We run our own fleet of small hollow-wrist welding robots and pay for every repair, and the motor on the sixth axis is the one we keep changing. I need a servo motor with a holding brake, a resolver and a belt pulley for that axis, about 1,500 a year. It's a middle-priced product: a stopped cell costs us more than the motor, but I won't pay for show. Our people must be able to swap it with hand tools, and the workshop should be able to renew bearings, brake lining and resolver.

Ratings: 400 W, 1.27 N m up to 3,000 rpm, 3.8 N m for seconds, 6,000 rpm at most. The amplifier is 230 V and gives 2.6 A, 9.3 A peak. With power gone the shaft must hold 1.5 N m; the brake output is 24 V, 0.5 A. The controller reads a 7 V, 10 kHz resolver and a PT1000 in the winding. The belt loads the pulley with 180 N across and 90 N along the shaft, toward the motor.

It bolts to an 8 mm wall with a 40 mm H7 bore and four countersunk M5 screws on a 70 mm circle, which come through from the belt side. The belt is AT5 and guided at the wrist end; it needs 36 teeth, 16 mm wide, with their middle 21 mm ahead of the motor's face. Behind that face there's room for a 60 mm square body 185 mm long, plus 15 mm on top for cables. These run forward, sleeved for at least 200 mm, to our 8-way Micro-Fit and 2- and 6-way Mini-Fit plugs. Keep it under 2.6 kg. It sits under the arm's cover in welding dust, IP54, in air up to 40 °C, and the arm cools it about as well as a 250 x 250 mm aluminium plate.

## Design

**What the axis asks for**

400 W at 3,000 rpm is 400 / 314 = 1.27 N m. The belt pulls 21 mm ahead of the face, so the shaft overhangs its front bearing. The 40 mm bore is smaller than any 36-tooth AT5 pulley (pitch circle 36 x 5 / π = 57.3 mm), so the pulley must go on after the motor is bolted in.

**Decisions**

1. **Torque comes from length.** The 60 mm square must also hold tie screws, which leaves a stator of 54 mm. I make the stack 60 mm long, with a 30 mm bore. At 40 mm the same torque would need 1.5 times the current density, and 11.8 A/mm² is already high. At 80 mm the motor would end 184.5 mm behind the face, and about 0.3 kg of extra stator and rotor would use up the mass limit.

2. **Twelve teeth are wound from outside.** A one-piece lamination would need open slots for a winding needle. Instead, thin bridges join the teeth at the bore, the coils are wound on the open star, and a dovetailed yoke slides over them. The bridges leak some flux. Each tooth carries 51 turns of 0.53 mm wire. At 2.6 A, with 2.3 ohm a phase, the cold loss is 3 x 2.6² x 2.3 = 47 W, and about 65 W warm. Epoxy potting carries this heat to the housing.

3. **Two magnet rows reduce cogging.** Twelve slots and eight poles cog every 15°, so the rows stand 7.5° apart. An aramid band backs up the magnets' bond. The gap over it is (30 - 29.2) / 2 = 0.4 mm. At 6,000 rpm the back EMF is 0.49 / √3 x 628 = 178 V, below the 230 V supply.

4. **The front bearing is fixed and the rear one floats.** The pulley's middle lies 28.5 mm ahead of the front bearing's, and the bearings are 129 mm apart. The front one, a 6202, carries 180 x (1 + 28.5 / 129) = 220 N; the rear one, a 6000, carries 40 N. A keeper plate traps the 6202. At the snap-ring groove, 14.3 mm across, the 180 N alone bend the shaft at about 14 MPa, before the notch is counted. Aluminium outgrows the steel shaft by about 0.12 mm over 80 K, so a wave washer loads the rear bearing and lets it slide.

5. **The brake sits behind the stator.** Ahead of it, the brake's leads would have to pass the potted winding. Six springs of 28 N press a lined disc on two faces: 2 x 0.4 x 168 N x 16.25 mm = 2.2 N m. Friction may fall to 0.28 before 1.5 N m is lost. Three spacers set the 0.2 mm air gap and guide the armature. A coil for 12 W would take the full 0.5 A at 20 °C, and 0.54 A at 0 °C. So I fill its groove with finer wire, 1,380 turns of 0.224 mm: 58 ohm, or 53.5 ohm at 0 °C, where it draws 24 / 53.5 = 0.45 A. It pulls a sixth less, which costs room for wear.

6. **The resolver comes last, under the cover.** It can be turned to its zero and clamped from the open rear. A nut on the shaft's tail holds its rotor against the rear bearing.

7. **Three screws hold the pulley from the belt side.** A key with one central screw has play, which a reversing belt hammers. Three M4 screws on a 9 mm circle clamp the hub to the shaft's end. For 3.8 N m at a friction of 0.15 each must clamp with 3.8 / (3 x 0.15 x 0.0045) = 1.9 kN, which suits an M4: in class 8.8 it gives about 4 kN. The hub bore centres the pulley.

8. **The casing is three aluminium pieces and a cover.** Housing and rear shield share one outline, a square with fluted corners. The flutes also leave room behind the M5 mounting screws. O-rings seal the three joints. The front bearing's own seal closes the shaft's passage.

9. **Leads turn round inside the shield.** Phases, brake and sensor each pass it in an insulating sleeve of their own, then turn through a window on top into a low outlet block. Soft sealant anchors them there. A strip over the brake's flats keeps them off the moving parts.

**How the pieces are made**

- Housing: hollow 6063 extrusion, with both bores cut in one chucking so that stator and shield line up.
- Rear shield: solid extrusion of the same outline, turned and drilled. Front flange: turned and milled from 6061 square bar. Rear cover: turned from 6061, its ears milled.
- Laminations: stamped from 0.5 mm electrical steel. At 120 of each kind a motor, 1,500 motors use 180,000 of each a year, which justifies dies.
- Shaft: C45, turned, then ground between centres, so that all seats share one axis.
- Pulley: C45, turned and hobbed. Balance rings: turned brass, with holes for putty.
- Brake body: turned mild steel. Armature and counter plate: laser cut and ground flat. Spacers: turned stainless steel, both ends faced. Hub: C45, broached, with ground flats. Springs: coiled from spring steel wire.
- Keeper, resolver clamps and lead guard: laser cut, so they need no die. The clamps are then drilled and relieved.
- End insulators: moulded PPS-GF40. Outlet block: moulded PA6-GF30. Both have draft along the pull.
- Gasket: die-cut FKM. Connection board: four-layer FR4.
- Bought: bearings, friction disc, resolver, magnets, winding sensor, sleeves, plugs, seals and screws.

**Assembly**

1. Bond cores, magnets and balance rings on the shaft, wind the band, bond the brake hub on and balance the rotor.
2. Clamp the front bearing in the flange, press both on the shaft by the inner ring and fit the snap ring.
3. Wind the teeth, slide the yoke on, solder the board, shrink the stator into the housing and pot it.
4. Lower the housing over the rotor on guides, since the magnets pull sideways. Tighten the flange screws.
5. Build the brake on the shield with its disc centred, thread the leads through and close the shield.
6. Fit wave washer, rear bearing and resolver; set the zero.
7. Fix the earth lug, screw the outlet block down and fill it from the open rear. Close the cover.
8. Fit plugs and pulley, then test.

**Service**

At the robot, the pulley comes off through the belt side, then four M5 screws and three plugs free the motor. In the workshop the resolver is reached first, but its leads must be cut out of the soft sealant and their contacts taken out of the plug. To remove the shield, the contacts of phases, brake and winding sensor must come out too. The rear bearing is drawn off with the shield through its balls, so it is renewed each time.

**Check against the brief**

- 1.27 N m at 2.6 A: to be tested. The winding is estimated to stay under 130 °C on the stated plate in 40 °C air. A worse heat path lowers the rating. The 65 W count only the copper: core loss and up to 10 W from the brake coil must be added to the estimate before release.
- 3.8 N m peak: to be tested; estimated at 4.1 N m for 9.3 A.
- 6,000 rpm on 230 V: to be tested; the back EMF stays below the supply, but the winding's own voltage drop under load comes on top.
- Holding 1.5 N m: met by calculation, 2.2 N m at the disc's specified friction of 0.4.
- Brake supply, 24 V and 0.5 A: met by calculation, 0.45 A at 0 °C; the coil would reach 0.5 A only at about 25 °C below zero. Its lift when warm is to be tested.
- Belt load, 180 N and 90 N: met by calculation. With the 90 N at the pulley's rim, the snap-ring groove bends at 23 MPa; a notch factor of 5 makes that 115 MPa, against about 250 MPa for C45 in fatigue. With thrust and wave washer the front bearing's equivalent load is about 0.37 kN: (7.7 / 0.37)³ = 9,000 million turns, or 50,000 h at 3,000 rpm. Its grease may end sooner; the maker must give its life when hot.
- Wall, bore, screws and belt position: met, with a 40 h7 pilot, four M5 threads on 70 mm and the belt's middle 21 mm ahead. The teeth start 5 mm ahead of the wall.
- Length behind the face: met, 164.5 mm. Body: met, 60 mm square.
- Height for cables: met; the block stands 7.5 mm high and the sleeves rise to about 12 mm.
- Sleeved leads: met, about 220 and 240 mm, with the plugs asked for.
- Resolver and PT1000: met by the bought parts.
- Mass: met by estimate; the pieces add up to about 2.3 kg, against 2.6 kg.
- IP54: missed at the plugs, to be tested on the body. It rests on the front bearing's rubber seal, and on thread lock in the keeper's four through holes. The plugs asked for aren't sealed. Each mated pair needs a closed rubber boot, tested together with it; whether the arm's cover leaves room for all three has to be measured.
- Swap with hand tools: met; the pulley has a sliding fit and comes off once its three M4 socket screws are out.
- Workshop repair: to be tested. Bearings, disc and resolver come out, but the outlet's sealant must be cut for it, and for the disc also the strip bonded on the brake; both are then renewed. The potted stator can't be rewound.
- Middle price: not costed; it needs quotes for 1,500 a year before release.

Two brake limits remain. At 120 °C and 21.6 V the coil lifts the armature across at most 0.28 mm, and a new gap may be 0.24 mm, which leaves only 0.04 mm for wear: it is for holding, not for regular stops. The disc's play on its hub also lets the shaft turn about 0.4° while held, or 0.7° at the loosest fit. Above about 1.1 N m the armature can also take up its play on the spacers, up to 0.8° more. Both limits stay open: the buyer has yet to say how many stops at speed the brake will see, and how far the wrist may turn while held. The answers may call for a stronger coil, or for a closer fit of hub and armature.

The model that follows still shows bare plugs. They hold up the release: metal dust could reach contacts at 230 V.

design.py (build123d, millimetres) builds the pieces and their assembly, and ends with product, the parts list, where each made piece names the folder of its shop programs. Its other words: bodies: what moves as one, the first standing still; joins: how the copies of a body hold; joints: a tree, each at 0 in the pose drawn; after: joints that move first; flexible: thin and springy; stops: copies that meet at the end of a range; springs: their two ends; cables: drawn only; order: each copy with the way it comes from, and how far; show: about six seconds of the product at work; part_of: the larger machine; in_place: wound, tied or threaded where it sits; yearly: how many are made in a year; spec: the ratings, loads, sizes and flows of such a product; drives: what moves each axis; tolerances: datums, sizes and fits that matter, by piece. Part 1 of 2:

FILE: design.py
"""Servo motor for the sixth axis of a hollow-wrist robot: 400 W, 60 mm frame, with brake, resolver and belt pulley.

The shaft lies along y, the pulley toward -y, and the flange face is y = 0. Each round piece is built along its own z,
which points rearward when it is fitted. Angles count as seen from the rear, 90 being the top.
"""

from math import cos, radians, sin, sqrt, tan

from build123d import *


# ---- Threads and screws (ISO metric)
PITCH = {2.5: 0.45, 3: 0.5, 4: 0.7, 5: 0.8}
CLEARANCE = {2.5: 2.9, 3: 3.4, 4: 4.5}
TAP_RUNOUT = 3  # pitches of drilled hole under a blind thread
CAP_HEADS = {2.5: (4.5, 2), 3: (5.5, 2.5), 4: (7, 3)}  # ISO 4762: across the head, key
LEAD_IN, EDGE = 0.5, 0.3
SPIGOT_PLAY, GLUE_PLAY, BEARING_PRESS = 0.02, 0.02, 0.01
RING_CORD, RING_GROOVE_W, RING_GROOVE_DEPTH = 1, 1.5, 0.75  # O-rings of FKM, squeezed by a quarter

# ---- Body: a square with a flute along each corner
FRAME = 60
AXIS_HEIGHT = FRAME / 2
FLUTE_FLOOR, FLUTE_R, SHOULDER_R = 19, 5.5, 5
SEAM_Y, BODY_LENGTH = 124, 162
TIE_R, TIE_ANGLES = 30, (60, 150, 240, 330)  # the screws that hold flange and shield to the housing
TIE_THREAD = 8
SHIELD_TIE_R = 29.5  # the shield's screws stand further in, so that their counterbores leave the shoulders a wall

# ---- Front flange
FLANGE_T, FLANGE_CORNER_D = 7, 77.5
PILOT_D, PILOT_H = 40, 2.5
MOUNT_R, MOUNT_ANGLES, MOUNT_M = 35, (45, 135, 225, 315), 5  # 60 mm servo flange: four holes on a 70 circle
TIE_BORE_D, TIE_BORE_DEPTH = 6.2, 3
FLANGE_SCREW_L = 10
FLANGE_SPIGOT_H, LIP_D = 5.8, 24  # the opened snap ring passes the lip
KEEPER_NIP = 0.2  # the bearing stands proud of the spigot, so that the keeper clamps even the narrowest ring
KEEPER_R, KEEPER_ANGLES, KEEPER_M = 24, (0, 90, 180, 270), 2.5
KEEPER_D, KEEPER_BORE, KEEPER_T, KEEPER_THREAD, KEEPER_SCREW_L = 53.3, 31, 2, 7, 8  # the housing passes the keeper wherever its screws leave it

# ---- Bearings, sealed on both sides: bore, outside, width, and the diameters at which the rings part
FRONT_BEARING, REAR_BEARING = (15, 35, 11, 21.4, 21.9), (10, 26, 8, 15.1, 15.7)
SPIGOT_END = FLANGE_T + FLANGE_SPIGOT_H
KEEPER_Y = SPIGOT_END + KEEPER_NIP
FRONT_BEARING_Y = KEEPER_Y - FRONT_BEARING[2]
CLIP_GROOVE_D, CLIP_GROOVE_W, CLIP_T = 14.3, 1.1, 1  # DIN 471, 15 x 1
WAVE_D, WAVE_BORE, WAVE_T, WAVE_GAP, WAVE_PRELOAD = 25.6, 20.6, 0.25, 2, 0.9  # 24 N; tolerances, end play and heat leave the gap at 1.6 to 2.4, or 35 to 14 N

# ---- Stator: twelve teeth dovetailed into a yoke, wound in aramid paper and potted in the housing
# A phase has 2.3 ohm. Warm, 2.6 A (11.8 A/mm2) give 1.3 N m and 9.3 A give 4.1. At 400 W the copper loses about 65 W,
# and stays under 130 C in air of 40 C, on a mounting plate of 250 x 250.
SHEET_T, SHEETS = 0.5, 120
STACK_Y, STACK_L = 24.5, SHEET_T * SHEETS
STATOR_D, STATOR_BORE, STATOR_SHRINK = 54, 30, 0.08
TEETH, TOOTH_W, FIRST_TOOTH = 12, 4, 90
TOOTH_STEP = 360 / TEETH
SHOE_R, SHOE_W, BRIDGE_T, BRIDGE_ANGLE = 16, 5.2, 0.5, 2
YOKE_R, YOKE_CORNER = 24.2, 1
DOVETAIL_H, DOVETAIL_NECK, DOVETAIL_LEAD, DOVETAIL_PLAY = 0.8, 3.3, 0.4, 0.02
PAPER_T, PAPER_PLAY, PAPER_OVER = 0.2, 0.05, 1.5  # the slot liner, its play to the yoke, and how far it stands out of the stack
INSULATOR_BORE, INSULATOR_H, INSULATOR_DRAFT, SADDLE_H, SADDLE_R = 30.1, 6.2, 0.5, 2.2, 0.7
POST_R, POST_T, POST_W = 24, 0.95, 3  # the posts pass through the yoke's dovetails
GATE_R, GATE_POCKET_D, GATE_POCKET = 20, 2.6, 0.5  # the gate's vestige is sunk under one saddle
TURNS, COIL_WIRE, COIL_END, COIL_CORNER = 51, 0.53, 2.9, 3  # the enamelled wire fills 63% of the lined slot
COIL_IN, COIL_OUT = SHOE_R + PAPER_T, YOKE_R - PAPER_PLAY - PAPER_T
TAIL_R, TAIL_SPACING, TAIL_OVER = 20.3, 3, 0.7
BOARD_D, BOARD_BORE, BOARD_T = 50, 31.4, 1.6
BOARD_Y = STACK_Y + STACK_L + INSULATOR_H
TAIL_HOLE, PHASE_HOLE, PHASE_R, PHASE_ANGLES = 0.8, 1.4, 23.3, (90, 103, 116)
# The sensor lies in the groove between two coils' ends, and turns up through a notch in the board
PROBE_D, PROBE_TIP_R, PROBE_R, PROBE_ANGLE, PROBE_HEIGHT, PROBE_BEND, PROBE_NOTCH = 2.4, 16.8, 22.3, 75, 4.85, 2, 3.4
POTTING_BORE, POTTING_FRONT, POTTING_REAR = 30.6, 7, 10  # how far the resin reaches beyond each end of the stack

# ---- Housing
HOUSING_L = SEAM_Y - FLANGE_T
EXTRUDED_BORE, REAR_BORE = 52, 53

# ---- Rotor: two rows of eight crowned magnets, 7.5 degrees apart
POLES, SKEW = 8, 7.5
CORE_D, CORE_BORE, RIB_W, RIB_H = 24, 16, 0.6, 0.6
MAGNET_T, MAGNET_EDGE, MAGNET_ANGLE, MAGNET_L = 2.4, 0.95, 41.6, STACK_L / 2 - 0.1
BAND_T = 0.2
KEYWAY_W, KEYWAY_DEPTH, TONGUE_W, TONGUE_H = 3, 1.5, 2.9, 1.2
BALANCE_D, BALANCE_T, BALANCE_HOLE, BALANCE_R = 28, 4, 2, 11
ROTOR_TURN = 6

# ---- Pulley: AT5 belt, 36 teeth, pitch circle 57.3
PULLEY_TEETH, PULLEY_D, PULLEY_W, PULLEY_Y = 36, 56.1, 16, -29
PULLEY_TOOTH_H, PULLEY_TOOTH_TIP, PULLEY_FLANK = 1.1, 1.2, 20  # ISO 17396: grooves of 50 degrees on a floor of 2.7
PULLEY_ROOT_R, PULLEY_TIP_R = 0.3, 0.4
RECESS_D, RECESS_DEPTH, RECESS_R = 45, 11, 2
PULLEY_SCREW_R, PULLEY_SCREW_ANGLES, PULLEY_M = 4.5, (36, 156, 276), 4
PULLEY_HUB_D, PULLEY_HUB_L, PULLEY_SCREW_L, SHAFT_THREAD = 23, 12, 12, 9

# ---- Brake: six springs of 28 N hold 2.2 N m on two faces at a friction of 0.4, and still 1.5 at 0.28
# The air gap is 0.2 +-0.04 when new. At 120 C and 21.6 V the coil pulls 200 N across 0.25 and 150 N across 0.3, and lifts up to 0.28.
BRAKE_D, BRAKE_BORE, BRAKE_L, BRAKE_FLAT, BRAKE_PLAY = 48, 13, 20, 19.5, 0.1
COIL_GROOVE_IN, COIL_GROOVE_OUT, COIL_GROOVE_DEPTH, COIL_SINK, COIL_PLAY = 25, 36.5, 16, 0.5, 0.1
LEAD_SLOT_W, BRAKE_LEAD_Z = 3, 8  # the slot is open to the pole face, so that the coil goes in with its leads on
BRAKE_R, BRAKE_ANGLES, BRAKE_SCREW_L, BRAKE_THREAD = 21, (30, 150, 270), 40, 9.5
SPRING_ANGLES = [a + side for a in BRAKE_ANGLES for side in (-20, 20)]
SPRING_D, SPRING_WIRE, SPRING_COILS, SPRING_FREE, SPRING_POCKET_D, SPRING_POCKET = 4, 0.7, 8, 13.3, 4.2, 9.8
BRAKE_GAP, ARMATURE_T, ARMATURE_BORE, ARMATURE_FLAT = 0.2, 3.8, 13.5, 19
PLATE_D, PLATE_BORE, PLATE_T = 51.5, 24, 2.8
SPACER_D, SPACER_BORE, GUIDE_PLAY = 5, 3.2, 0.3
DISC_D, DISC_T, LINING_BORE, LINING_T = 36, 1.8, 29, 1.5  # the lined disc is ground as a whole, so a lining includes its bond
GUARD_W, GUARD_T, GUARD_LAP, GUARD_CLEAR = 33, 0.5, 6, 1  # a strip on the flats, which parts the leads from all that moves
HUB_FLATS, HUB_D, HUB_BORE, HUB_L, HUB_PLAY, HUB_CLEAR, HUB_LEAD_IN = 16, 21, 12, 10, 0.05, 0.8, 0.7
KEY_W, KEY_L, KEY_SEAT, KEY_WAY, KEY_ANGLE = 3, 8, 1.8, 1.4, 45  # DIN 6885, a size under the usual one and beneath a corner, to leave the hub its wall
LINED_DISC_T = DISC_T + 2 * LINING_T
SPACER_L = BRAKE_GAP + ARMATURE_T + LINED_DISC_T
SPRING_L = SPRING_POCKET + BRAKE_GAP
NEST_Z = 6.5  # how far behind the seam the brake stands in the rear shield
NEST_Y = SEAM_Y + NEST_Z
BRAKE_Y = NEST_Y - BRAKE_L
ARMATURE_Y = BRAKE_Y - BRAKE_GAP - ARMATURE_T
DISC_Y = ARMATURE_Y - LINING_T - DISC_T
PLATE_Y = BRAKE_Y - SPACER_L - PLATE_T
HUB_Y = ARMATURE_Y - HUB_CLEAR - HUB_L
KEY_Y = HUB_Y + HUB_L / 2
POTTING_Y = STACK_Y + STACK_L + POTTING_REAR
GUARD_Y = POTTING_Y + GUARD_CLEAR
GUARD_L = BRAKE_Y + GUARD_LAP - GUARD_Y

# ---- Rear shield: the body's last section, which carries brake, rear bearing and resolver
SHIELD_L, SHIELD_EDGE = BODY_LENGTH - SEAM_Y, 0.7
SHIELD_SPIGOT_H, BEARING_FLOAT = 5, 0.5  # the rear bearing's room toward the resolver, of which tolerances, end play and cold leave 0.1
RESOLVER_Z, ROOM_D = NEST_Z + WAVE_GAP + REAR_BEARING[2] + BEARING_FLOAT, 49
FLOOR_Z = RESOLVER_Z + 3.5
SHIELD_BORE_DEPTH, SHIELD_SCREW_L = 4, 40
# Phases, brake and sensor each have a sleeved passage of their own: place, and the sleeve's outside and bore
PHASE_WAY, BRAKE_WAY, PHASE_LINER, THIN_LINER, LINER_PLAY, LINER_OVER = (-5, 21.1), (0, 21.4), (4.4, 3.8), (3, 2.4), 0.2, 1
WINDOW_W, WINDOW_L, WINDOW_R, WINDOW_Z = 12, 10, 3, 26  # under the outlet block
FLOOR_R, CLAMP_ANGLES, EARTH_ANGLE, FLOOR_THREAD, CLAMP_SCREW_L, EARTH_SCREW_L = 21.4, (50, 170, 290), 138, 6, 8, 6
REAR_BEARING_Y = NEST_Y + WAVE_GAP

# ---- Resolver, size 15, and its clamps
RESOLVER_D, RESOLVER_FLANGE, RESOLVER_BODY_D, RESOLVER_L, RESOLVER_GAP_D = 37, 4, 34.5, 16, 20.6
RESOLVER_ROTOR_D, RESOLVER_SLEEVE_D, RESOLVER_BORE = 20, 12.5, 9.52
RESOLVER_Y, FLOOR_Y, WINDOW_Y = SEAM_Y + RESOLVER_Z, SEAM_Y + FLOOR_Z, SEAM_Y + WINDOW_Z
CLAMP_IN, CLAMP_HEEL, CLAMP_OUT, CLAMP_W, CLAMP_T, CLAMP_R = 17.5, 23.2, 24.3, 8, 3, 0.5
CLAMP_RELIEF = RESOLVER_Z + RESOLVER_FLANGE - FLOOR_Z
LUG_D, LUG_HOLE, LUG_T, LUG_BARREL_D, LUG_BARREL_L, LUG_TURN = 5.5, 3.2, 0.8, 2.6, 4, -97
LOCK_WASHER_D, LOCK_WASHER_T = 6, 0.4  # DIN 6798, M3
NUT_M, NUT_PITCH, NUT_FLATS, NUT_T = 8, 1, 13, 4
NUT_Y = RESOLVER_Y + RESOLVER_L

# ---- Rear cover
COVER_D, COVER_T, COVER_SPIGOT_H, COVER_HOLLOW_D, COVER_RECESS = 53, 2.5, 3.5, 44, 0.8
COVER_R, COVER_ANGLES, COVER_EAR_R, COVER_BLEND = 27.3, (30, 120, 210, 300), 4, 4
COVER_SCREW_L, COVER_THREAD, SINK_D = 8, 7, 6.72

# ---- Shaft: each step's diameter and the y at which it ends
SHAFT_Y = PULLEY_Y + PULLEY_W
SHAFT_STEPS = {
    "pulley": (FRONT_BEARING[0] - SPIGOT_PLAY, FRONT_BEARING_Y - CLIP_GROOVE_W),
    "groove": (CLIP_GROOVE_D, FRONT_BEARING_Y),
    "front bearing": (FRONT_BEARING[0] + BEARING_PRESS, KEEPER_Y),
    "collar": (19, STACK_Y - BALANCE_T),
    "core": (CORE_BORE - GLUE_PLAY, STACK_Y + STACK_L + BALANCE_T + 1),
    "hub shoulder": (13.4, HUB_Y),
    "hub": (HUB_BORE - GLUE_PLAY, ARMATURE_Y),
    "brake": (11.7, REAR_BEARING_Y),
    "rear bearing": (REAR_BEARING[0] + BEARING_PRESS, REAR_BEARING_Y + REAR_BEARING[2] - 0.5),
    "resolver": (RESOLVER_BORE - SPIGOT_PLAY, NUT_Y - 2.5),
    "relief": (6.5, NUT_Y - 0.5),
    "thread": (NUT_M, NUT_Y + NUT_T + 0.7),
}
SHAFT_LEAD_INS = {"pulley": (LEAD_IN, 0), "core": (0, LEAD_IN), "rear bearing": (0, 0.2), "resolver": (0, EDGE), "thread": (0, LEAD_IN)}
SHAFT_L = SHAFT_STEPS["thread"][1] - SHAFT_Y
CENTRE_DEPTH = 3  # a centre hole of 60 degrees in each end

# ---- Outlet block and its gasket
BLOCK_W, BLOCK_L, BLOCK_TOP, BLOCK_Y = 28, 21, 7.5, 136
BLOCK_FRONT_R, BLOCK_REAR_R, BLOCK_TOP_R, BLOCK_DRAFT = 1.2, 3.5, 0.8, 1
BLOCK_SCREW_X, BLOCK_SCREW_Y, BLOCK_M = 11, 148, 2.5
NOTCH_W, NOTCH_DEPTH = 7, 3.2
BLOCK_WALL, BLOCK_INNER_R, BLOCK_SCREW_L, BLOCK_THREAD = 1.4, 0.4, 8, 5
GASKET_T, GASKET_SQUEEZE, GASKET_LIP = 1, 0.2, 0.4  # the lip keeps the wires off the window's edge
FOOT_D, FOOT_PLAY, FOOT_H = 5.2, 0.3, GASKET_T - GASKET_SQUEEZE  # two feet take the screws' force and set the squeeze
SEALANT_L = 8  # it fills the block from the front wall to short of the window
BLOCK_H = BLOCK_TOP - FOOT_H

# ---- Pigtails
SLEEVE_D, SLEEVE_BORE, SLEEVE_GRIP, SHRINK_D = 5.4, 4.7, 0.2, 6.3
SLEEVE_X, SLEEVE_Z, SLEEVE_Y = 2.8, FRAME + GASKET_T + 2.5, BLOCK_Y + 4.5
POWER_WIRE, BRAKE_WIRE, SIGNAL_WIRE = 1.5, 1, 1.1
POWER_BEND, BRAKE_BEND, SIGNAL_BEND = 5.2, 3.1, 4  # radii inside the motor
SIGNAL_RUN = [(-3.5, 120, 65), (-6, 96, 67.5), (-9, 69, 69), (-10, 50, 68.5), (-12.5, 35, 66.5), (-20, 21, 63.5), (-31, 12, 60.5),
              (-43, 8.5, 57.5), (-54, 8, 55.5), (-71, 8.5, 55), (-96, 12, 54.5), (-117, 17.5, 54.3), (-138, 23, 53.5)]
POWER_RUN = [(2.5, 121, 63), (0, 98, 63.2), (-3.5, 75, 63), (-9.5, 53, 63), (-21, 31, 63.5), (-37, 15, 65),
             (-54, 3, 61.5), (-73, 3, 54), (-91, 6, 47.3), (-105, 10.5, 42.5), (-117, 14.5, 39.5)]
SIGNAL_SHRINK_L, POWER_SHRINK_L = 43, 96
BRANCH_ROOT, BRANCH_WALL = 4, 0.3
POWER_LEG, BRAKE_LEG = (5.3, -0.6, 12.5), (2.7, 3, 13.5)  # the tips of the branch sleeve: diameter, height, length
# Plugs: where the wire face lies, and heading, dip and roll
SIGNAL_PLUG = ((-175, 37.5, 57.5), (154, -6, -5))
BRAKE_PLUG = ((-169, 33, 36), (144, 15.5, 3))
POWER_PLUG = ((-156, 42, 16.5), (147, 31, 180))
# Molex Micro-Fit 3.0 and Mini-Fit Jr 4.2: pitch, length, rim round the cavities, pin
MICRO_FIT, MINI_FIT = (3, 16.9, 0.45, 0.64), (4.2, 23.9, 0.6, 1.1)

BASE = (Align.CENTER, Align.CENTER, Align.MIN)


def polar(radius, angle):
    return radius * cos(radians(angle)), radius * sin(radians(angle))


def ring(radius, angles, z=0):
    return [(*polar(radius, a), z) for a in angles]


def from_front(radius, angles):
    return [Location(p, (180, 0, 0)) for p in ring(radius, angles)]


def drilled_depth(size, thread):
    return thread + TAP_RUNOUT * PITCH[size]


def tapped_holes(places, size, thread):
    """Cuts blind tapped holes into the part that is being built."""
    with Locations(*places):
        Hole(size / 2, thread)
        Hole((size - PITCH[size]) / 2, drilled_depth(size, thread))


def half_section(points):
    """The (radius, z) outline of a turned piece, ready to revolve."""
    with BuildSketch(Plane.XZ) as section:
        Polygon(*points, align=None)
    return section.sketch


def ring_groove(radius, middle):
    """An O-ring's groove in a spigot, as points of an outline that runs toward +z."""
    front, rear, floor = middle - RING_GROOVE_W / 2, middle + RING_GROOVE_W / 2, radius - RING_GROOVE_DEPTH
    return [(radius, front), (floor, front), (floor, rear), (radius, rear)]


def tube(outside, bore, length):
    with BuildPart() as part:
        with BuildSketch():
            Circle(outside / 2)
            Circle(bore / 2, mode=Mode.SUBTRACT)
        extrude(amount=length)
    return part.part


def end_edges(part, end):
    return part.faces().filter_by(Plane.XY).sort_by(Axis.Z)[end].outer_wire().edges()


# ======================================================================== Casing
def body_outline():
    notch = FRAME - 2 * FLUTE_FLOOR
    with BuildSketch() as outline:
        Rectangle(FRAME, FRAME)
        with GridLocations(FRAME, FRAME, 2, 2):
            Rectangle(notch, notch, mode=Mode.SUBTRACT)
        corners = outline.vertices().sort_by_distance((0, 0, 0))
        fillet(corners[:4], FLUTE_R)
        fillet(outline.vertices().sort_by_distance((0, 0, 0))[-8:], SHOULDER_R)
    return outline.sketch


def make_front_flange():
    spigot, seat, pilot, lip = (STATOR_D - SPIGOT_PLAY) / 2, FRONT_BEARING[1] / 2, PILOT_D / 2, LIP_D / 2
    with BuildPart() as flange:
        revolve(half_section([
            (lip, -PILOT_H), (pilot - EDGE, -PILOT_H), (pilot, EDGE - PILOT_H), (pilot, 0), (FLANGE_CORNER_D / 2, 0),
            (FLANGE_CORNER_D / 2, FLANGE_T - LEAD_IN), (FLANGE_CORNER_D / 2 - LEAD_IN, FLANGE_T), (spigot, FLANGE_T), *ring_groove(spigot, FLANGE_T + FLANGE_SPIGOT_H / 2),
            (spigot, SPIGOT_END - LEAD_IN), (spigot - LEAD_IN, SPIGOT_END), (seat + LEAD_IN, SPIGOT_END), (seat, SPIGOT_END - LEAD_IN),
            (seat, FRONT_BEARING_Y), (lip, FRONT_BEARING_Y)]), Axis.Z)
        Box(FRAME, FRAME, FRAME, mode=Mode.INTERSECT)
        chamfer(flange.faces().filter_by_position(Axis.Z, 0, 0).sort_by(SortBy.AREA)[-1].outer_wire().edges(), EDGE)
        with Locations(*from_front(MOUNT_R, MOUNT_ANGLES)):
            CounterSinkHole(MOUNT_M / 2, MOUNT_M / 2 + EDGE, counter_sink_angle=90)
        with Locations(*from_front(TIE_R, TIE_ANGLES)):
            CounterBoreHole(CLEARANCE[3] / 2, TIE_BORE_D / 2, TIE_BORE_DEPTH)
            CounterSinkHole(CLEARANCE[3] / 2, TIE_BORE_D / 2 + EDGE, counter_sink_angle=90)
        # The keeper's holes are drilled through and tapped from the inside
        with Locations(*from_front(KEEPER_R, KEEPER_ANGLES)):
            CounterSinkHole((KEEPER_M - PITCH[KEEPER_M]) / 2, KEEPER_M / 2 + EDGE, counter_sink_angle=90)
        with Locations(*ring(KEEPER_R, KEEPER_ANGLES, SPIGOT_END)):
            Hole(KEEPER_M / 2, KEEPER_THREAD)
    return flange.part


def make_bearing_keeper():
    with BuildPart() as keeper:
        with BuildSketch():
            Circle(KEEPER_D / 2)
            Circle(KEEPER_BORE / 2, mode=Mode.SUBTRACT)
            with Locations(*ring(KEEPER_R, KEEPER_ANGLES)):
                Circle(CLEARANCE[KEEPER_M] / 2, mode=Mode.SUBTRACT)
        extrude(amount=KEEPER_T)
    return keeper.part


def housing_bore():
    """The stator's seat from the front, and the narrower bore for the shield's spigot."""
    front, rear, shoulder = STATOR_D / 2, REAR_BORE / 2, STACK_Y + STACK_L - FLANGE_T
    return [(front + LEAD_IN, 0), (front, LEAD_IN), (front, shoulder), (rear, shoulder), (rear, HOUSING_L - LEAD_IN), (rear + LEAD_IN, HOUSING_L)]


def make_housing():
    with BuildPart() as housing:
        extrude(body_outline(), HOUSING_L)
        chamfer(end_edges(housing, -1), EDGE)
        revolve(half_section([(0, 0), *housing_bore(), (0, HOUSING_L)]), Axis.Z, mode=Mode.SUBTRACT)
        tapped_holes(ring(TIE_R, TIE_ANGLES) + ring(SHIELD_TIE_R, TIE_ANGLES, HOUSING_L), 3, TIE_THREAD)
    return housing.part


def shield_front_bore():
    """From the front: the brake's nest, and the bearing's seat, which is open at both ends."""
    nest, bearing = BRAKE_D / 2, REAR_BEARING[1] / 2
    return [(nest + LEAD_IN, -SHIELD_SPIGOT_H), (nest, LEAD_IN - SHIELD_SPIGOT_H), (nest, NEST_Z), (bearing, NEST_Z)]


def shield_rear_bore():
    """From the rear: resolver room, resolver seat and the bearing's lead-in."""
    room, resolver, bearing = ROOM_D / 2, RESOLVER_D / 2, REAR_BEARING[1] / 2
    return [(room + LEAD_IN, SHIELD_L), (room, SHIELD_L - LEAD_IN), (room, FLOOR_Z), (resolver + EDGE, FLOOR_Z), (resolver, FLOOR_Z - EDGE),
            (resolver, RESOLVER_Z), (bearing + LEAD_IN, RESOLVER_Z), (bearing, RESOLVER_Z - LEAD_IN)]


SENSOR_WAY = polar(PROBE_R, PROBE_ANGLE)
PASSAGES = [(PHASE_WAY, PHASE_LINER[0]), (BRAKE_WAY, THIN_LINER[0]), (SENSOR_WAY, THIN_LINER[0] + LINER_PLAY)]


def make_rear_shield():
    spigot = (REAR_BORE - SPIGOT_PLAY) / 2
    top = Plane((0, FRAME / 2, 0), x_dir=(1, 0, 0), z_dir=(0, 1, 0))
    with BuildPart() as shield:
        extrude(body_outline(), SHIELD_L)
        chamfer(end_edges(shield, 0), EDGE)
        chamfer(end_edges(shield, -1), SHIELD_EDGE)
        # The spigot centres the shield in the housing, and the brake in itself
        revolve(half_section([
            (0, 0), (0, -SHIELD_SPIGOT_H), (spigot - LEAD_IN, -SHIELD_SPIGOT_H), (spigot, LEAD_IN - SHIELD_SPIGOT_H),
            *ring_groove(spigot, -SHIELD_SPIGOT_H / 2), (spigot, 0)]), Axis.Z)
        revolve(half_section([(0, SHIELD_L), *shield_rear_bore(), *shield_front_bore()[::-1], (0, -SHIELD_SPIGOT_H)]), Axis.Z, mode=Mode.SUBTRACT)
        with Locations(*ring(SHIELD_TIE_R, TIE_ANGLES, SHIELD_L)):
            CounterBoreHole(CLEARANCE[3] / 2, TIE_BORE_D / 2, SHIELD_BORE_DEPTH, SHIELD_L)
        for way, d in PASSAGES:
            with Locations((*way, NEST_Z)):
                Cylinder(d / 2, FLOOR_Z - NEST_Z, align=BASE, mode=Mode.SUBTRACT)
        tapped_holes(ring(BRAKE_R, BRAKE_ANGLES, NEST_Z), 3, BRAKE_THREAD)
        tapped_holes(ring(FLOOR_R, (*CLAMP_ANGLES, EARTH_ANGLE), FLOOR_Z), 3, FLOOR_THREAD)
        tapped_holes(ring(COVER_R, COVER_ANGLES, SHIELD_L), 3, COVER_THREAD)
        with BuildSketch(top):
            with Locations((0, -WINDOW_Z)):
                RectangleRounded(WINDOW_W, WINDOW_L, WINDOW_R)
        extrude(amount=-FRAME / 4, mode=Mode.SUBTRACT)
        tapped_holes([top.location * Pos(x, SEAM_Y - BLOCK_SCREW_Y) for x in (-BLOCK_SCREW_X, BLOCK_SCREW_X)], BLOCK_M, BLOCK_THREAD)
    return shield.part


def cover_outline():
    with BuildSketch() as outline:
        Circle(COVER_D / 2)
        with Locations(*ring(COVER_R, COVER_ANGLES)):
            Circle(COVER_EAR_R)
        fillet([v for v in outline.vertices() if len([e for e in outline.edges() if e.distance_to(v) < 1e-6 and e.radius > COVER_EAR_R + 1]) == 1], COVER_BLEND)
    return outline.sketch


def make_rear_cover():
    spigot, hollow = (ROOM_D - 3 * SPIGOT_PLAY) / 2, COVER_HOLLOW_D / 2
    with BuildPart() as cover:
        extrude(cover_outline(), COVER_T)
        revolve(half_section([
            (hollow, 0), (hollow, -COVER_SPIGOT_H), (spigot - EDGE, -COVER_SPIGOT_H), (spigot, EDGE - COVER_SPIGOT_H),
            *ring_groove(spigot, -COVER_SPIGOT_H / 2), (spigot, 0)]), Axis.Z)
        Cylinder(hollow, COVER_RECESS, align=BASE, mode=Mode.SUBTRACT)
        with Locations(*ring(COVER_R, COVER_ANGLES, COVER_T)):
            CounterSinkHole(CLEARANCE[3] / 2, SINK_D / 2, COVER_T, counter_sink_angle=90)
    return cover.part


# ======================================================================== Stator
def dovetail(play=0.0):
    """One side of a tooth's tip."""
    return [(YOKE_R - play, DOVETAIL_NECK / 2 + play), (YOKE_R + DOVETAIL_H + play, TOOTH_W / 2 + play)]


def all_round(side):
    """The outline of a whole lamination from the points on one side of a tooth, given toward its middle."""
    tooth = [(x, -y) for x, y in side] + side[::-1]
    return [tuple(Vector(x, y).rotate(Axis.Z, k * TOOTH_STEP))[:2] for k in range(TEETH) for x, y in tooth]


def tooth_lamination_outline():
    bridge = polar(STATOR_BORE / 2 + BRIDGE_T, TOOTH_STEP / 2 - BRIDGE_ANGLE)
    return all_round([bridge, (SHOE_R, SHOE_W / 2), (SHOE_R, TOOTH_W / 2), (YOKE_R - DOVETAIL_PLAY - DOVETAIL_LEAD, TOOTH_W / 2), *dovetail()])


def yoke_window():
    corner = (YOKE_R, YOKE_R * tan(radians(TOOTH_STEP / 2 - YOKE_CORNER)))
    neck, tip = dovetail(DOVETAIL_PLAY)
    return all_round([corner, (YOKE_R, neck[1]), tip])


def make_tooth_lamination():
    with BuildPart() as lamination:
        with BuildSketch():
            Polygon(*tooth_lamination_outline(), align=None)
            Circle(STATOR_BORE / 2, mode=Mode.SUBTRACT)
        extrude(amount=SHEET_T)
    return lamination.part


def make_yoke_lamination():
    with BuildPart() as lamination:
        with BuildSketch():
            Circle((STATOR_D + STATOR_SHRINK) / 2)
            Polygon(*yoke_window(), align=None, mode=Mode.SUBTRACT)
        extrude(amount=SHEET_T)
    return lamination.part


TOOTH_ANGLES = [FIRST_TOOTH + k * TOOTH_STEP for k in range(TEETH)]


def slot_half_width(radius, angle=TOOTH_STEP / 2):
    """From a tooth's middle to the slot's."""
    return radius * tan(radians(angle))


def coil_half_width(radius):
    return slot_half_width(radius) - PAPER_T / cos(radians(TOOTH_STEP / 2))


def mirrored_in_slot(points):
    """Points beside the tooth on the x axis, and their images beside the next tooth."""
    return points, [tuple(Vector(x, -y).rotate(Axis.Z, TOOTH_STEP))[:2] for x, y in points[::-1]]


def make_slot_liner():
    """Paper lines the slot all round; its two flaps are folded in between the coils, where they part the phases."""
    outer, side = YOKE_R - PAPER_PLAY, TOOTH_W / 2
    near, far = mirrored_in_slot([(SHOE_R, side), (outer, side), (outer, slot_half_width(outer, TOOTH_STEP / 2 - YOKE_CORNER))])
    cells = mirrored_in_slot([(COIL_IN, side + PAPER_T), (COIL_OUT, side + PAPER_T), (COIL_OUT, coil_half_width(COIL_OUT)), (COIL_IN, coil_half_width(COIL_IN))])
    with BuildPart() as liner:
        with BuildSketch():
            Polygon((SHOE_R, slot_half_width(SHOE_R)), *near, *far, align=None)
            for cell in cells:
                Polygon(*cell, align=None, mode=Mode.SUBTRACT)
        extrude(amount=STACK_L / 2 + PAPER_OVER, both=True)
    return liner.part


def make_end_insulator():
    """On an end of the teeth: a saddle for each coil, between a wall round the bore and a post. Wall and posts carry the board."""
    with BuildPart() as insulator:
        with BuildSketch():
            RegularPolygon(SHOE_R, TEETH, major_radius=False, rotation=TOOTH_STEP / 2)
        extrude(amount=INSULATOR_H, taper=INSULATOR_DRAFT)
        with BuildPart(mode=Mode.PRIVATE) as saddle:
            with Locations((POST_R, 0)):
                Box(POST_R - STATOR_BORE / 2, TOOTH_W, SADDLE_H, align=(Align.MAX, Align.CENTER, Align.MIN))
            fillet(end_edges(saddle, -1).filter_by(Axis.X), SADDLE_R)
            with BuildSketch():
                with Locations((POST_R + POST_T / 2 - 0.05, 0)):
                    Rectangle(POST_T, POST_W)
            extrude(amount=INSULATOR_H, taper=INSULATOR_DRAFT)
        with PolarLocations(0, TEETH):
            add(saddle.part)
        with BuildSketch():
            Circle(INSULATOR_BORE / 2)
        extrude(amount=INSULATOR_H, taper=-INSULATOR_DRAFT, mode=Mode.SUBTRACT)
        with Locations((GATE_R, 0)):
            Hole(GATE_POCKET_D / 2, GATE_POCKET)
    return insulator.part


def coil_outside(inner, outer):
    """A coil and its two stripped ends, without the tooth's window."""
    with BuildPart() as coil:
        for radius in (inner, outer):
            with BuildSketch(Plane.YZ.offset(radius)):
                RectangleRounded(2 * coil_half_width(radius), STACK_L + 2 * (SADDLE_H + COIL_END), COIL_CORNER)
        loft(ruled=True)
        with BuildSketch(Plane.XY.offset(STACK_L / 2 + SADDLE_H + 1)):
            with Locations(*coil_tails(0)):
                Circle(COIL_WIRE / 2)
        extrude(amount=INSULATOR_H - SADDLE_H - 1 + BOARD_T + TAIL_OVER)
    return coil.part


def make_coil():
    outside = coil_outside(COIL_IN, COIL_OUT)
    with BuildPart() as coil:
        add(outside)
        with BuildSketch(Plane.YZ.offset(COIL_IN)):
            RectangleRounded(TOOTH_W + 2 * PAPER_T, STACK_L + 2 * SADDLE_H, SADDLE_R)
        extrude(amount=COIL_OUT - COIL_IN, mode=Mode.SUBTRACT)
    return coil.part


def coil_tails(angle):
    """Where a coil's start and finish pass through the board."""
    return [tuple(Vector(TAIL_R, side * TAIL_SPACING / 2).rotate(Axis.Z, angle))[:2] for side in (-1, 1)]


def board_outline():
    with BuildSketch() as outline:
        Circle(BOARD_D / 2)
        Circle(BOARD_BORE / 2, mode=Mode.SUBTRACT)
        with Locations(Rot(0, 0, PROBE_ANGLE) * Pos(PROBE_R + PROBE_NOTCH / 2, 0)):
            SlotCenterToCenter(PROBE_NOTCH, PROBE_NOTCH, mode=Mode.SUBTRACT)
    return outline.sketch


def make_connection_board():
    outline = board_outline()
    with BuildPart() as board:
        with BuildSketch():
            add(outline)
            with Locations(*[p for a in TOOTH_ANGLES for p in coil_tails(a)]):
                Circle(TAIL_HOLE / 2, mode=Mode.SUBTRACT)
            with Locations(*ring(PHASE_R, PHASE_ANGLES)):
                Circle(PHASE_HOLE / 2, mode=Mode.SUBTRACT)
        extrude(amount=BOARD_T)
    return board.part


def make_thermistor():
    """The sensor in its double sleeve, above the stack's rear face; its neck ends inside the sensor sleeve."""
    with BuildPart() as probe:
        with BuildLine(Plane.XZ) as path:
            FilletPolyline((PROBE_TIP_R, PROBE_HEIGHT), (PROBE_R, PROBE_HEIGHT), (PROBE_R, POTTING_REAR), radius=PROBE_BEND)
        with BuildSketch(Plane.YZ.offset(PROBE_TIP_R)):
            with Locations((0, PROBE_HEIGHT)):
                Circle(PROBE_D / 2)
        sweep(path=path.line)
        fillet(probe.faces().sort_by(Axis.X)[0].edges(), PROBE_D / 4)
    return probe.part


def potting(outside, height, end):
    """The resin round the coils' ends, from the stack's front (-1) or rear (1) face."""
    insulator, coil = make_end_insulator(), Pos(0, 0, -STACK_L / 2) * Rot(180 * (end < 0), 0, 0) * coil_outside(SHOE_R - 0.1, POST_R + 0.1)
    with BuildPart() as resin:
        add(tube(outside, POTTING_BORE, height))
        with BuildSketch():
            RegularPolygon(YOKE_R, TEETH, major_radius=False, rotation=TOOTH_STEP / 2)
        extrude(amount=PAPER_OVER, mode=Mode.SUBTRACT)
        add(insulator, mode=Mode.SUBTRACT)
        with PolarLocations(0, TEETH):
            add(coil, mode=Mode.SUBTRACT)
    return resin.part


def make_front_potting():
    return potting(STATOR_D, POTTING_FRONT, -1)


def make_rear_potting():
    """It buries the board, the solder joints and the sensor, and anchors the leads."""
    resin, board, probe = potting(REAR_BORE, POTTING_REAR, 1), board_outline(), make_thermistor()
    with BuildPart() as rear:
        add(resin)
        extrude(Pos(0, 0, INSULATOR_H) * board, BOARD_T, mode=Mode.SUBTRACT)
        add(Rot(0, 0, PROBE_ANGLE) * probe, mode=Mode.SUBTRACT)
        with BuildSketch(Plane.XY.offset(INSULATOR_H + BOARD_T)):
            with Locations(*ring(PHASE_R, PHASE_ANGLES)):
                Circle(POWER_WIRE / 2 + 0.05)
            with Locations(SENSOR_WAY):
                Circle(THIN_LINER[0] / 2)
        extrude(amount=POTTING_REAR, mode=Mode.SUBTRACT)
    return rear.part


# ======================================================================== Rotor
def shaft_steps():
    """Each step as name: (diameter, from z, to z)."""
    ends = [end - SHAFT_Y for _, end in SHAFT_STEPS.values()]
    return {name: (d, start, end) for (name, (d, _)), start, end in zip(SHAFT_STEPS.items(), [0, *ends], ends)}


def shaft_outline():
    """Most ends that a piece slides over have a lead-in, which is short where a shoulder is narrow."""
    points = []
    for name, (d, start, end) in shaft_steps().items():
        front, rear = SHAFT_LEAD_INS.get(name, (0, 0))
        points += [(d / 2 - front, start), (d / 2, start + front)] if front else [(d / 2, start)]
        points += [(d / 2, end - rear), (d / 2 - rear, end)] if rear else [(d / 2, end)]
    return points


def keyway_ends():
    """The middles of the keyway's round ends: it is open to the rear, where the laminations slide on."""
    steps = shaft_steps()
    return steps["core"][1] + BALANCE_T - 0.5, steps["core"][2] + 1


def key_outline():
    """On the floor of its seat in the shaft."""
    with BuildSketch(Plane.YZ.offset(HUB_BORE / 2 - KEY_SEAT)) as outline:
        SlotOverall(KEY_L, KEY_W, rotation=90)
    return outline.sketch


def make_hub_key():
    with BuildPart() as key:
        extrude(key_outline(), KEY_W)
    return key.part


def make_shaft():
    (start, end), centre = keyway_ends(), CENTRE_DEPTH * tan(radians(30))
    with BuildPart() as shaft:
        revolve(half_section([(0, CENTRE_DEPTH), (centre, 0), *shaft_outline(), (centre, SHAFT_L), (0, SHAFT_L - CENTRE_DEPTH)]), Axis.Z)
        with BuildSketch(Plane.YZ.offset(CORE_BORE / 2 - KEYWAY_DEPTH)):
            with Locations((0, (start + end) / 2)):
                SlotCenterToCenter(end - start, KEYWAY_W, rotation=90)
        extrude(amount=2 * KEYWAY_DEPTH, mode=Mode.SUBTRACT)
        extrude(Pos(0, 0, KEY_Y - SHAFT_Y) * key_outline(), KEY_W, mode=Mode.SUBTRACT)
        tapped_holes(ring(PULLEY_SCREW_R, PULLEY_SCREW_ANGLES), PULLEY_M, SHAFT_THREAD)
    return shaft.part


def rotor_lamination_face():
    """The poles lie half the skew off the tongue: turned over, the same lamination serves the second row."""
    with BuildSketch() as face:
        Circle(CORE_D / 2)
        with PolarLocations(CORE_D / 2, POLES, start_angle=SKEW / 2 + 180 / POLES):
            Rectangle(2 * RIB_H, RIB_W)
        Circle(CORE_BORE / 2, mode=Mode.SUBTRACT)
        with Locations((CORE_BORE / 2, 0)):
            Rectangle(2 * TONGUE_H, TONGUE_W)
    return face.sketch


def make_rotor_lamination():
    with BuildPart() as lamination:
        extrude(rotor_lamination_face(), SHEET_T)
    return lamination.part


def make_magnet():
    core, half = CORE_D / 2, MAGNET_ANGLE / 2
    with BuildPart() as magnet:
        with BuildSketch():
            with BuildLine():
                seat = ThreePointArc(polar(core, -half), (core, 0), polar(core, half))
                crown = ThreePointArc(polar(core + MAGNET_EDGE, -half), (core + MAGNET_T, 0), polar(core + MAGNET_EDGE, half))
                Line(seat @ 0, crown @ 0)
                Line(seat @ 1, crown @ 1)
            make_face()
        extrude(amount=MAGNET_L, dir=(0, 0, 1))
    return magnet.part


def make_rotor_band():
    return tube(CORE_D + 2 * (MAGNET_T + BAND_T), CORE_D + 2 * MAGNET_T, STACK_L)


def make_balance_ring():
    with BuildPart() as balance:
        add(tube(BALANCE_D, CORE_BORE, BALANCE_T))
        chamfer(balance.edges().filter_by(GeomType.CIRCLE).sort_by(SortBy.RADIUS)[:2], EDGE)
        with PolarLocations(BALANCE_R, POLES):  # they take the balancing putty
            Hole(BALANCE_HOLE / 2)
    return balance.part


def pulley_outline():
    tip, root = PULLEY_D / 2, PULLEY_D / 2 - PULLEY_TOOTH_H
    foot = PULLEY_TOOTH_TIP / 2 + 2 * PULLEY_TOOTH_H * tan(radians(PULLEY_FLANK))
    with BuildSketch() as outline:
        Circle(root)
        with PolarLocations(tip, PULLEY_TEETH):
            Polygon((-2 * PULLEY_TOOTH_H, -foot), (0, -PULLEY_TOOTH_TIP / 2), (0, PULLEY_TOOTH_TIP / 2), (-2 * PULLEY_TOOTH_H, foot), align=None)
        fillet(outline.vertices().sort_by_distance((0, 0, 0))[:2 * PULLEY_TEETH], PULLEY_ROOT_R)
        fillet(outline.vertices().sort_by_distance((0, 0, 0))[-2 * PULLEY_TEETH:], PULLEY_TIP_R)
    return outline.sketch


def make_pulley():
    end, tip = PULLEY_W + PULLEY_HUB_L, PULLEY_D / 2
    with BuildPart() as pulley:
        extrude(pulley_outline(), PULLEY_W)
        for z, inward in ((0, 1), (PULLEY_W, -1)):  # the teeth's ends are chamfered
            revolve(half_section([(tip - EDGE, z), (tip + EDGE, z), (tip + EDGE, z + inward * 2 * EDGE)]), Axis.Z, mode=Mode.SUBTRACT)
        Cylinder(PULLEY_HUB_D / 2, end, align=BASE)
        Cylinder(RECESS_D / 2, RECESS_DEPTH, align=BASE, mode=Mode.SUBTRACT)
        fillet(pulley.edges().filter_by_position(Axis.Z, RECESS_DEPTH, RECESS_DEPTH).filter_by(GeomType.CIRCLE), RECESS_R)
        chamfer(pulley.edges().filter_by_position(Axis.Z, 0, 0).filter_by(lambda e: e.is_closed), EDGE)
        with Locations((0, 0, PULLEY_W)):
            Cylinder(FRONT_BEARING[0] / 2, PULLEY_HUB_L, align=BASE, mode=Mode.SUBTRACT)
        chamfer(pulley.edges().group_by(Axis.Z)[-1], LEAD_IN)
        with Locations(*ring(PULLEY_SCREW_R, PULLEY_SCREW_ANGLES)):
            Hole(CLEARANCE[PULLEY_M] / 2)
    return pulley.part


# ======================================================================== Brake
def brake_outline(outside, flat=BRAKE_FLAT):
    """A disc with a flat on top, over which the leads pass."""
    with BuildSketch() as outline:
        Circle(outside / 2)
        with Locations((0, flat)):
            Rectangle(outside, outside, align=(Align.CENTER, Align.MIN), mode=Mode.SUBTRACT)
    return outline.sketch


def make_brake_body():
    with BuildPart() as body:
        Cylinder((BRAKE_D - BRAKE_PLAY) / 2, BRAKE_L, align=BASE)
        chamfer(end_edges(body, -1), LEAD_IN)
        extrude(brake_outline(2 * BRAKE_D), BRAKE_L, mode=Mode.INTERSECT)
        Hole(BRAKE_BORE / 2)
        add(tube(COIL_GROOVE_OUT, COIL_GROOVE_IN, COIL_GROOVE_DEPTH), mode=Mode.SUBTRACT)
        with Locations(*ring(BRAKE_R, SPRING_ANGLES)):
            Hole(SPRING_POCKET_D / 2, SPRING_POCKET)
        with Locations(*ring(BRAKE_R, BRAKE_ANGLES)):
            Hole(CLEARANCE[3] / 2)
        with BuildSketch(Plane.XZ.offset(-BRAKE_FLAT)):
            SlotCenterToCenter(2 * BRAKE_LEAD_Z + 1, LEAD_SLOT_W, rotation=90)
        extrude(amount=BRAKE_FLAT - COIL_GROOVE_OUT / 2 + 0.5, mode=Mode.SUBTRACT)
    return body.part


def make_brake_coil():
    return tube(COIL_GROOVE_OUT - COIL_PLAY, COIL_GROOVE_IN + COIL_PLAY, COIL_GROOVE_DEPTH - COIL_SINK)


def make_brake_spring():
    return tube(SPRING_D, SPRING_D - 2 * SPRING_WIRE, SPRING_L)


def armature_face():
    """Three open slots slide on the spacers and take the braking torque."""
    with BuildSketch() as face:
        add(brake_outline(BRAKE_D, ARMATURE_FLAT))
        Circle(ARMATURE_BORE / 2, mode=Mode.SUBTRACT)
        with Locations(*[Rot(0, 0, a) * Pos(BRAKE_R + SPACER_D / 2, 0) for a in BRAKE_ANGLES]):
            SlotCenterToCenter(SPACER_D, SPACER_D + GUIDE_PLAY, mode=Mode.SUBTRACT)
    return face.sketch


def make_brake_armature():
    with BuildPart() as armature:
        extrude(armature_face(), ARMATURE_T)
    return armature.part


def make_counter_plate():
    with BuildPart() as plate:
        extrude(brake_outline(PLATE_D), PLATE_T)
        Hole(PLATE_BORE / 2)
        with Locations(*ring(BRAKE_R, BRAKE_ANGLES)):
            Hole(CLEARANCE[3] / 2)
    return plate.part


def make_brake_spacer():
    return tube(SPACER_D, SPACER_BORE, SPACER_L)


def make_brake_disc():
    with BuildPart() as disc:
        with BuildSketch():
            Circle(DISC_D / 2)
            Rectangle(HUB_FLATS, HUB_FLATS, mode=Mode.SUBTRACT)
        extrude(amount=DISC_T)
        chamfer(disc.edges().filter_by(GeomType.LINE).filter_by(Plane.XY), EDGE)
    return disc.part


def make_brake_lining():
    return tube(DISC_D, LINING_BORE, LINING_T)


def make_lead_guard():
    with BuildPart() as guard:
        with BuildSketch():
            RectangleRounded(GUARD_W, GUARD_L, 1)
        extrude(amount=GUARD_T)
    return guard.part


def hub_outline():
    with BuildSketch() as outline:
        Circle(HUB_D / 2)
        Rectangle(HUB_FLATS - HUB_PLAY, HUB_FLATS - HUB_PLAY, mode=Mode.INTERSECT)
    return outline.sketch


def make_brake_hub():
    with BuildPart() as hub:
        extrude(hub_outline(), HUB_L)
        chamfer(end_edges(hub, -1), HUB_LEAD_IN)
        Hole(HUB_BORE / 2)
        chamfer(hub.edges().filter_by(lambda e: e.is_closed), LEAD_IN)
        with BuildSketch(Rot(0, 0, KEY_ANGLE)):
            Rectangle(HUB_BORE / 2 + KEY_WAY, KEY_W, align=(Align.MIN, Align.CENTER))
        extrude(amount=HUB_L, mode=Mode.SUBTRACT)
    return hub.part


# ======================================================================== Resolver and earth
def make_resolver_stator():
    with BuildPart() as stator:
        Cylinder((RESOLVER_D - SPIGOT_PLAY) / 2, RESOLVER_FLANGE, align=BASE)
        Cylinder(RESOLVER_BODY_D / 2, RESOLVER_L, align=BASE)
        Hole(RESOLVER_GAP_D / 2)
    return stator.part


def make_resolver_rotor():
    """Its sleeve reaches forward to the rear bearing's inner ring."""
    with BuildPart() as rotor:
        Cylinder(RESOLVER_ROTOR_D / 2, RESOLVER_L, align=BASE)
        with BuildSketch():
            Circle(RESOLVER_SLEEVE_D / 2)
        extrude(amount=REAR_BEARING_Y + REAR_BEARING[2] - RESOLVER_Y)
        Hole(RESOLVER_BORE / 2)
    return rotor.part


def resolver_clamp_face():
    with BuildSketch() as face:
        Circle(CLAMP_OUT)
        Circle(CLAMP_IN, mode=Mode.SUBTRACT)
        Rectangle(CLAMP_OUT + 1, CLAMP_W, align=(Align.MIN, Align.CENTER), mode=Mode.INTERSECT)
        fillet(face.vertices(), CLAMP_R)
    return face.sketch


def make_resolver_clamp():
    """It stands on its heel and on the resolver's flange, so that the screw between them always squeezes."""
    with BuildPart() as clamp:
        extrude(resolver_clamp_face(), CLAMP_T)
        Box(CLAMP_HEEL, CLAMP_W, CLAMP_RELIEF, align=(Align.MIN, Align.CENTER, Align.MIN), mode=Mode.SUBTRACT)
        with Locations((FLOOR_R, 0)):
            Hole(CLEARANCE[3] / 2)
    return clamp.part


LUG_MOUTH = Plane((6, 0, 4), x_dir=(0, 1, 0), z_dir=(1, 0, 1))


def make_earth_lug():
    """A ring terminal whose crimp barrel is bent up by 45 degrees."""
    with BuildPart() as lug:
        with BuildSketch():
            Circle(LUG_D / 2)
            Rectangle(0.8 * LUG_D, LUG_BARREL_D, align=(Align.MIN, Align.CENTER))
        extrude(amount=LUG_T)
        with BuildSketch(LUG_MOUTH):
            Circle(LUG_BARREL_D / 2)
        extrude(amount=-LUG_BARREL_L)
        with Locations((0, 0, LUG_T)):
            Cylinder(LOCK_WASHER_D / 2 + 0.05, LUG_BARREL_L, align=BASE, mode=Mode.SUBTRACT)
        Hole(LUG_HOLE / 2)
    return lug.part


# ======================================================================== Outlet and pigtails
def block_outline(inset=0.0):
    """Seen from above; the origin lies between the two screws."""
    front = BLOCK_Y - BLOCK_SCREW_Y
    with BuildSketch() as outline:
        with Locations((0, front + BLOCK_L / 2)):
            Rectangle(BLOCK_W - 2 * inset, BLOCK_L - 2 * inset)
        fillet(outline.vertices().group_by(Axis.Y)[-1], BLOCK_REAR_R - inset)
        fillet(outline.vertices().group_by(Axis.Y)[0], max(BLOCK_FRONT_R - inset, 0.5))
    return outline.sketch


def screw_notches(grow=0.0):
    with BuildSketch() as notches:
        with GridLocations(2 * BLOCK_SCREW_X + NOTCH_W, 0, 2, 1):
            SlotCenterToCenter(NOTCH_W, NOTCH_W + 2 * grow)
    return notches.sketch

def block_arches():
    """On the front face: an arch for each sleeve, which presses it on the gasket."""
    arch, middle = SLEEVE_D - SLEEVE_GRIP, SLEEVE_Z - FRAME - FOOT_H
    lean = middle * tan(radians(2 * BLOCK_DRAFT))
    with BuildSketch(Plane.XZ.offset(BLOCK_SCREW_Y - BLOCK_Y)) as arches:
        with Locations((-SLEEVE_X, middle), (SLEEVE_X, middle)):
            Circle(arch / 2 - 0.05)
        Trapezoid(2 * SLEEVE_X + arch + 2 * lean, middle, 90 - 2 * BLOCK_DRAFT, align=(Align.CENTER, Align.MIN))
    return arches.sketch


def block_hollow():
    inside, arches = block_outline(BLOCK_WALL) - screw_notches(BLOCK_WALL), block_arches()
    with BuildPart() as hollow:
        extrude(inside, BLOCK_H - BLOCK_WALL, taper=BLOCK_DRAFT)
        fillet(end_edges(hollow, -1), BLOCK_INNER_R)
        extrude(arches, 2 * BLOCK_WALL, dir=(0, 1, 0))
    return hollow.part


def make_outlet_block():
    hollow = block_hollow()
    with BuildPart() as block:
        extrude(block_outline(), BLOCK_H, taper=BLOCK_DRAFT)
        fillet(end_edges(block, -1), BLOCK_TOP_R)
        extrude(Pos(0, 0, BLOCK_H - NOTCH_DEPTH) * screw_notches(), NOTCH_DEPTH, taper=-BLOCK_DRAFT, mode=Mode.SUBTRACT)
        add(hollow, mode=Mode.SUBTRACT)
        with GridLocations(2 * BLOCK_SCREW_X, 0, 2, 1):
            Cylinder(FOOT_D / 2, FOOT_H, align=(Align.CENTER, Align.CENTER, Align.MAX))
            Hole(CLEARANCE[BLOCK_M] / 2)
    return block.part


def gasket_face():
    with BuildSketch() as face:
        add(block_outline())
        with Locations((0, WINDOW_Y - BLOCK_SCREW_Y)):
            RectangleRounded(WINDOW_W - 2 * GASKET_LIP, WINDOW_L - 2 * GASKET_LIP, WINDOW_R - GASKET_LIP, mode=Mode.SUBTRACT)
        with GridLocations(2 * BLOCK_SCREW_X + FOOT_D, 0, 2, 1):
            SlotCenterToCenter(FOOT_D, FOOT_D + FOOT_PLAY, mode=Mode.SUBTRACT)
    return face.sketch


def make_outlet_gasket():
    with BuildPart() as gasket:
        extrude(gasket_face(), GASKET_T)
    return gasket.part


def make_outlet_sealant():
    """It shuts the arches and, being wider than they are, anchors sleeves and wires behind the front wall."""
    hollow = block_hollow()
    with BuildPart() as sealant:
        with Locations((0, BLOCK_Y - BLOCK_SCREW_Y, GASKET_SQUEEZE)):
            Box(BLOCK_W, SEALANT_L, BLOCK_H, align=(Align.CENTER, Align.MIN, Align.MIN))
        add(hollow, mode=Mode.INTERSECT)
        for d, length in ((SLEEVE_D, SLEEVE_Y - BLOCK_Y), (SLEEVE_BORE - 0.1, SEALANT_L)):
            with BuildSketch(Plane.XZ.offset(BLOCK_SCREW_Y - BLOCK_Y)):
                with Locations(*[(x, SLEEVE_Z - FRAME - FOOT_H) for x in (-SLEEVE_X, SLEEVE_X)]):
                    Circle(d / 2)
            extrude(amount=-length, mode=Mode.SUBTRACT)
    return sealant.part


def pigtail(x, run):
    """A sleeve's middle line, from inside the outlet block to its free end."""
    points = [Vector(p) for p in [(x, SLEEVE_Y, SLEEVE_Z), (x, BLOCK_Y - 2, SLEEVE_Z), *run]]
    return Edge.make_spline(points, tangents=[Vector(0, -1, 0), (points[-1] - points[-2]).normalized()])


SIGNAL_LINE, POWER_LINE = pigtail(-SLEEVE_X, SIGNAL_RUN), pigtail(SLEEVE_X, POWER_RUN)


def across(line, u):
    """The plane square to a pigtail, its x level and its y up."""
    return Plane(line @ u, x_dir=Vector(0, 0, 1).cross(line % u), z_dir=line % u)


def hose(line, outside, bore):
    """Outer and inner skin swept along the line, and closed by a ring at each end."""
    skins = [Face.sweep(Edge.make_circle(d / 2, across(line, 0)), line) for d in (outside, bore)]
    rims = [[Wire(skin.edges().sort_by_distance(line @ u).filter_by(lambda e: e.is_closed)[0]) for skin in skins] for u in (0, 1)]
    with BuildPart() as part:
        add(Solid(Shell([*skins, *(Face(outer, [inner]) for outer, inner in rims)])).fix())
    return part.part


def make_signal_sleeve():
    return hose(SIGNAL_LINE, SLEEVE_D, SLEEVE_BORE)


def make_power_sleeve():
    return hose(POWER_LINE.trim(0, 1 - BRANCH_ROOT / POWER_LINE.length), SLEEVE_D, SLEEVE_BORE)


def make_signal_shrink_sleeve():
    return hose(SIGNAL_LINE.trim(1 - SIGNAL_SHRINK_L / SIGNAL_LINE.length, 1), SHRINK_D, SLEEVE_D)


def make_power_shrink_sleeve():
    return hose(POWER_LINE.trim(1 - POWER_SHRINK_L / POWER_LINE.length, 1), SHRINK_D, SLEEVE_D)


def make_branch_sleeve():
    """It parts the brake's two wires from the motor's five."""
    with BuildPart() as branch:
        for wall, mode in ((0, Mode.ADD), (BRANCH_WALL, Mode.SUBTRACT)):
            for root, height, (tip, rise, length) in ((SLEEVE_D, 0, POWER_LEG), (BRAKE_LEG[0], 1.2, BRAKE_LEG)):
                with BuildSketch():
                    with Locations((0, height)):
                        Circle(root / 2 - wall)
                with BuildSketch(Plane.XY.offset(length)):
                    with Locations((0, rise)):
                        Circle(tip / 2 - wall)
                loft(mode=mode)
            with BuildSketch():
                Circle(SLEEVE_D / 2 - wall)
            extrude(amount=0.2 - BRANCH_ROOT, mode=mode)
    return branch.part


def plug_ways(series, columns, rows):
    """The (y, z) of each way, row by row from the top."""
    pitch = series[0]
    return [((i - (columns - 1) / 2) * pitch, ((rows - 1) / 2 - j) * pitch) for j in range(rows) for i in range(columns)]


def plug_housing(series, columns, rows):
    """Along x from the wire face: a pocket for each wire, a wall that holds the pins, and a shroud round each pin."""
    pitch, length, rim, pin = series
    with BuildPart() as housing:
        Box(length, columns * pitch + 2 * rim, rows * pitch + 2 * rim, align=(Align.MIN, Align.CENTER, Align.CENTER))
        fillet(housing.edges().filter_by(Axis.X), rim)
        for start, depth, size in ((0, 0.4 * length, 0.75 * pitch), (0, length, pin), (0.6 * length, length, 0.87 * pitch)):
            with BuildSketch(Plane.YZ.offset(start)):
                with Locations(*plug_ways(series, columns, rows)):
                    Rectangle(size, size)
            extrude(amount=depth, mode=Mode.SUBTRACT)
    return housing.part


def make_signal_plug():
    pitch, length, rim, _ = MICRO_FIT
    side, top = pitch + rim, 2 * pitch + rim
    with BuildPart() as plug:
        add(plug_housing(MICRO_FIT, 2, 4))
        with BuildSketch(Plane.YZ):  # a rib along each corner, for the fingers
            with GridLocations(2 * side - 0.4, 2 * top, 2, 2):
                Rectangle(1.2, 2.2)
        extrude(amount=length / 2)
        with BuildSketch(Plane.YZ):  # and a bead that joins them at the wire face
            with GridLocations(2 * side, 0, 2, 1):
                Rectangle(0.8, 2 * top)
        extrude(amount=1)
        with BuildSketch():  # the catch for the mating plug's latch
            Polygon((length - 3, side), (length - 1, side), (length - 3, side + 1.3), align=None)
        extrude(amount=0.7, both=True)
    return plug.part


def mini_fit_plug(columns, catch=1.4):
    pitch, length, rim, _ = MINI_FIT
    side, top = columns * pitch / 2 + rim, pitch + rim
    with BuildPart() as plug:
        add(plug_housing(MINI_FIT, columns, 2))
        with Locations((0.5, 0, top + 0.45), (0.5, 0, -top - 0.45)):  # finger grips
            Box(1, 2 * (side - rim), 0.9)
        with BuildSketch(Plane.XZ):  # the catch for the mating plug's latch
            Polygon((length - 3, top), (length - 0.5, top), (length - 2.2, top + catch), (length - 3, top + catch), align=None)
        extrude(amount=1.7, both=True)
    return plug.part


def make_brake_plug():
    return mini_fit_plug(1)


def make_power_plug():
    return mini_fit_plug(3)


def crimp_pin(series):
    pitch, length, _, pin = series
    with BuildPart() as contact:
        with BuildSketch(Plane.YZ.offset(0.4 * length)):
            Circle(0.25 * pitch)
        extrude(amount=-0.3 * length)
        with BuildSketch(Plane.YZ.offset(0.4 * length)):
            Rectangle(pin, pin)
        extrude(amount=0.5 * length)
    return contact.part


# ======================================================================== Standard parts
def screw(size, length, head, height, recess):
    with BuildPart() as part:
        Cylinder(head / 2, height, align=BASE)
        chamfer(end_edges(part, -1), 0.08 * size)
        with BuildSketch():
            Circle(size / 2)
        extrude(amount=-length)
        chamfer(end_edges(part, 0), 0.12 * size)
        extrude(Pos(0, 0, height) * recess, -0.55 * height, mode=Mode.SUBTRACT)
    return part.part


def cap_screw(size, length):
    head, key = CAP_HEADS[size]
    return screw(size, length, head, size, RegularPolygon(key / 2, 6, major_radius=False))
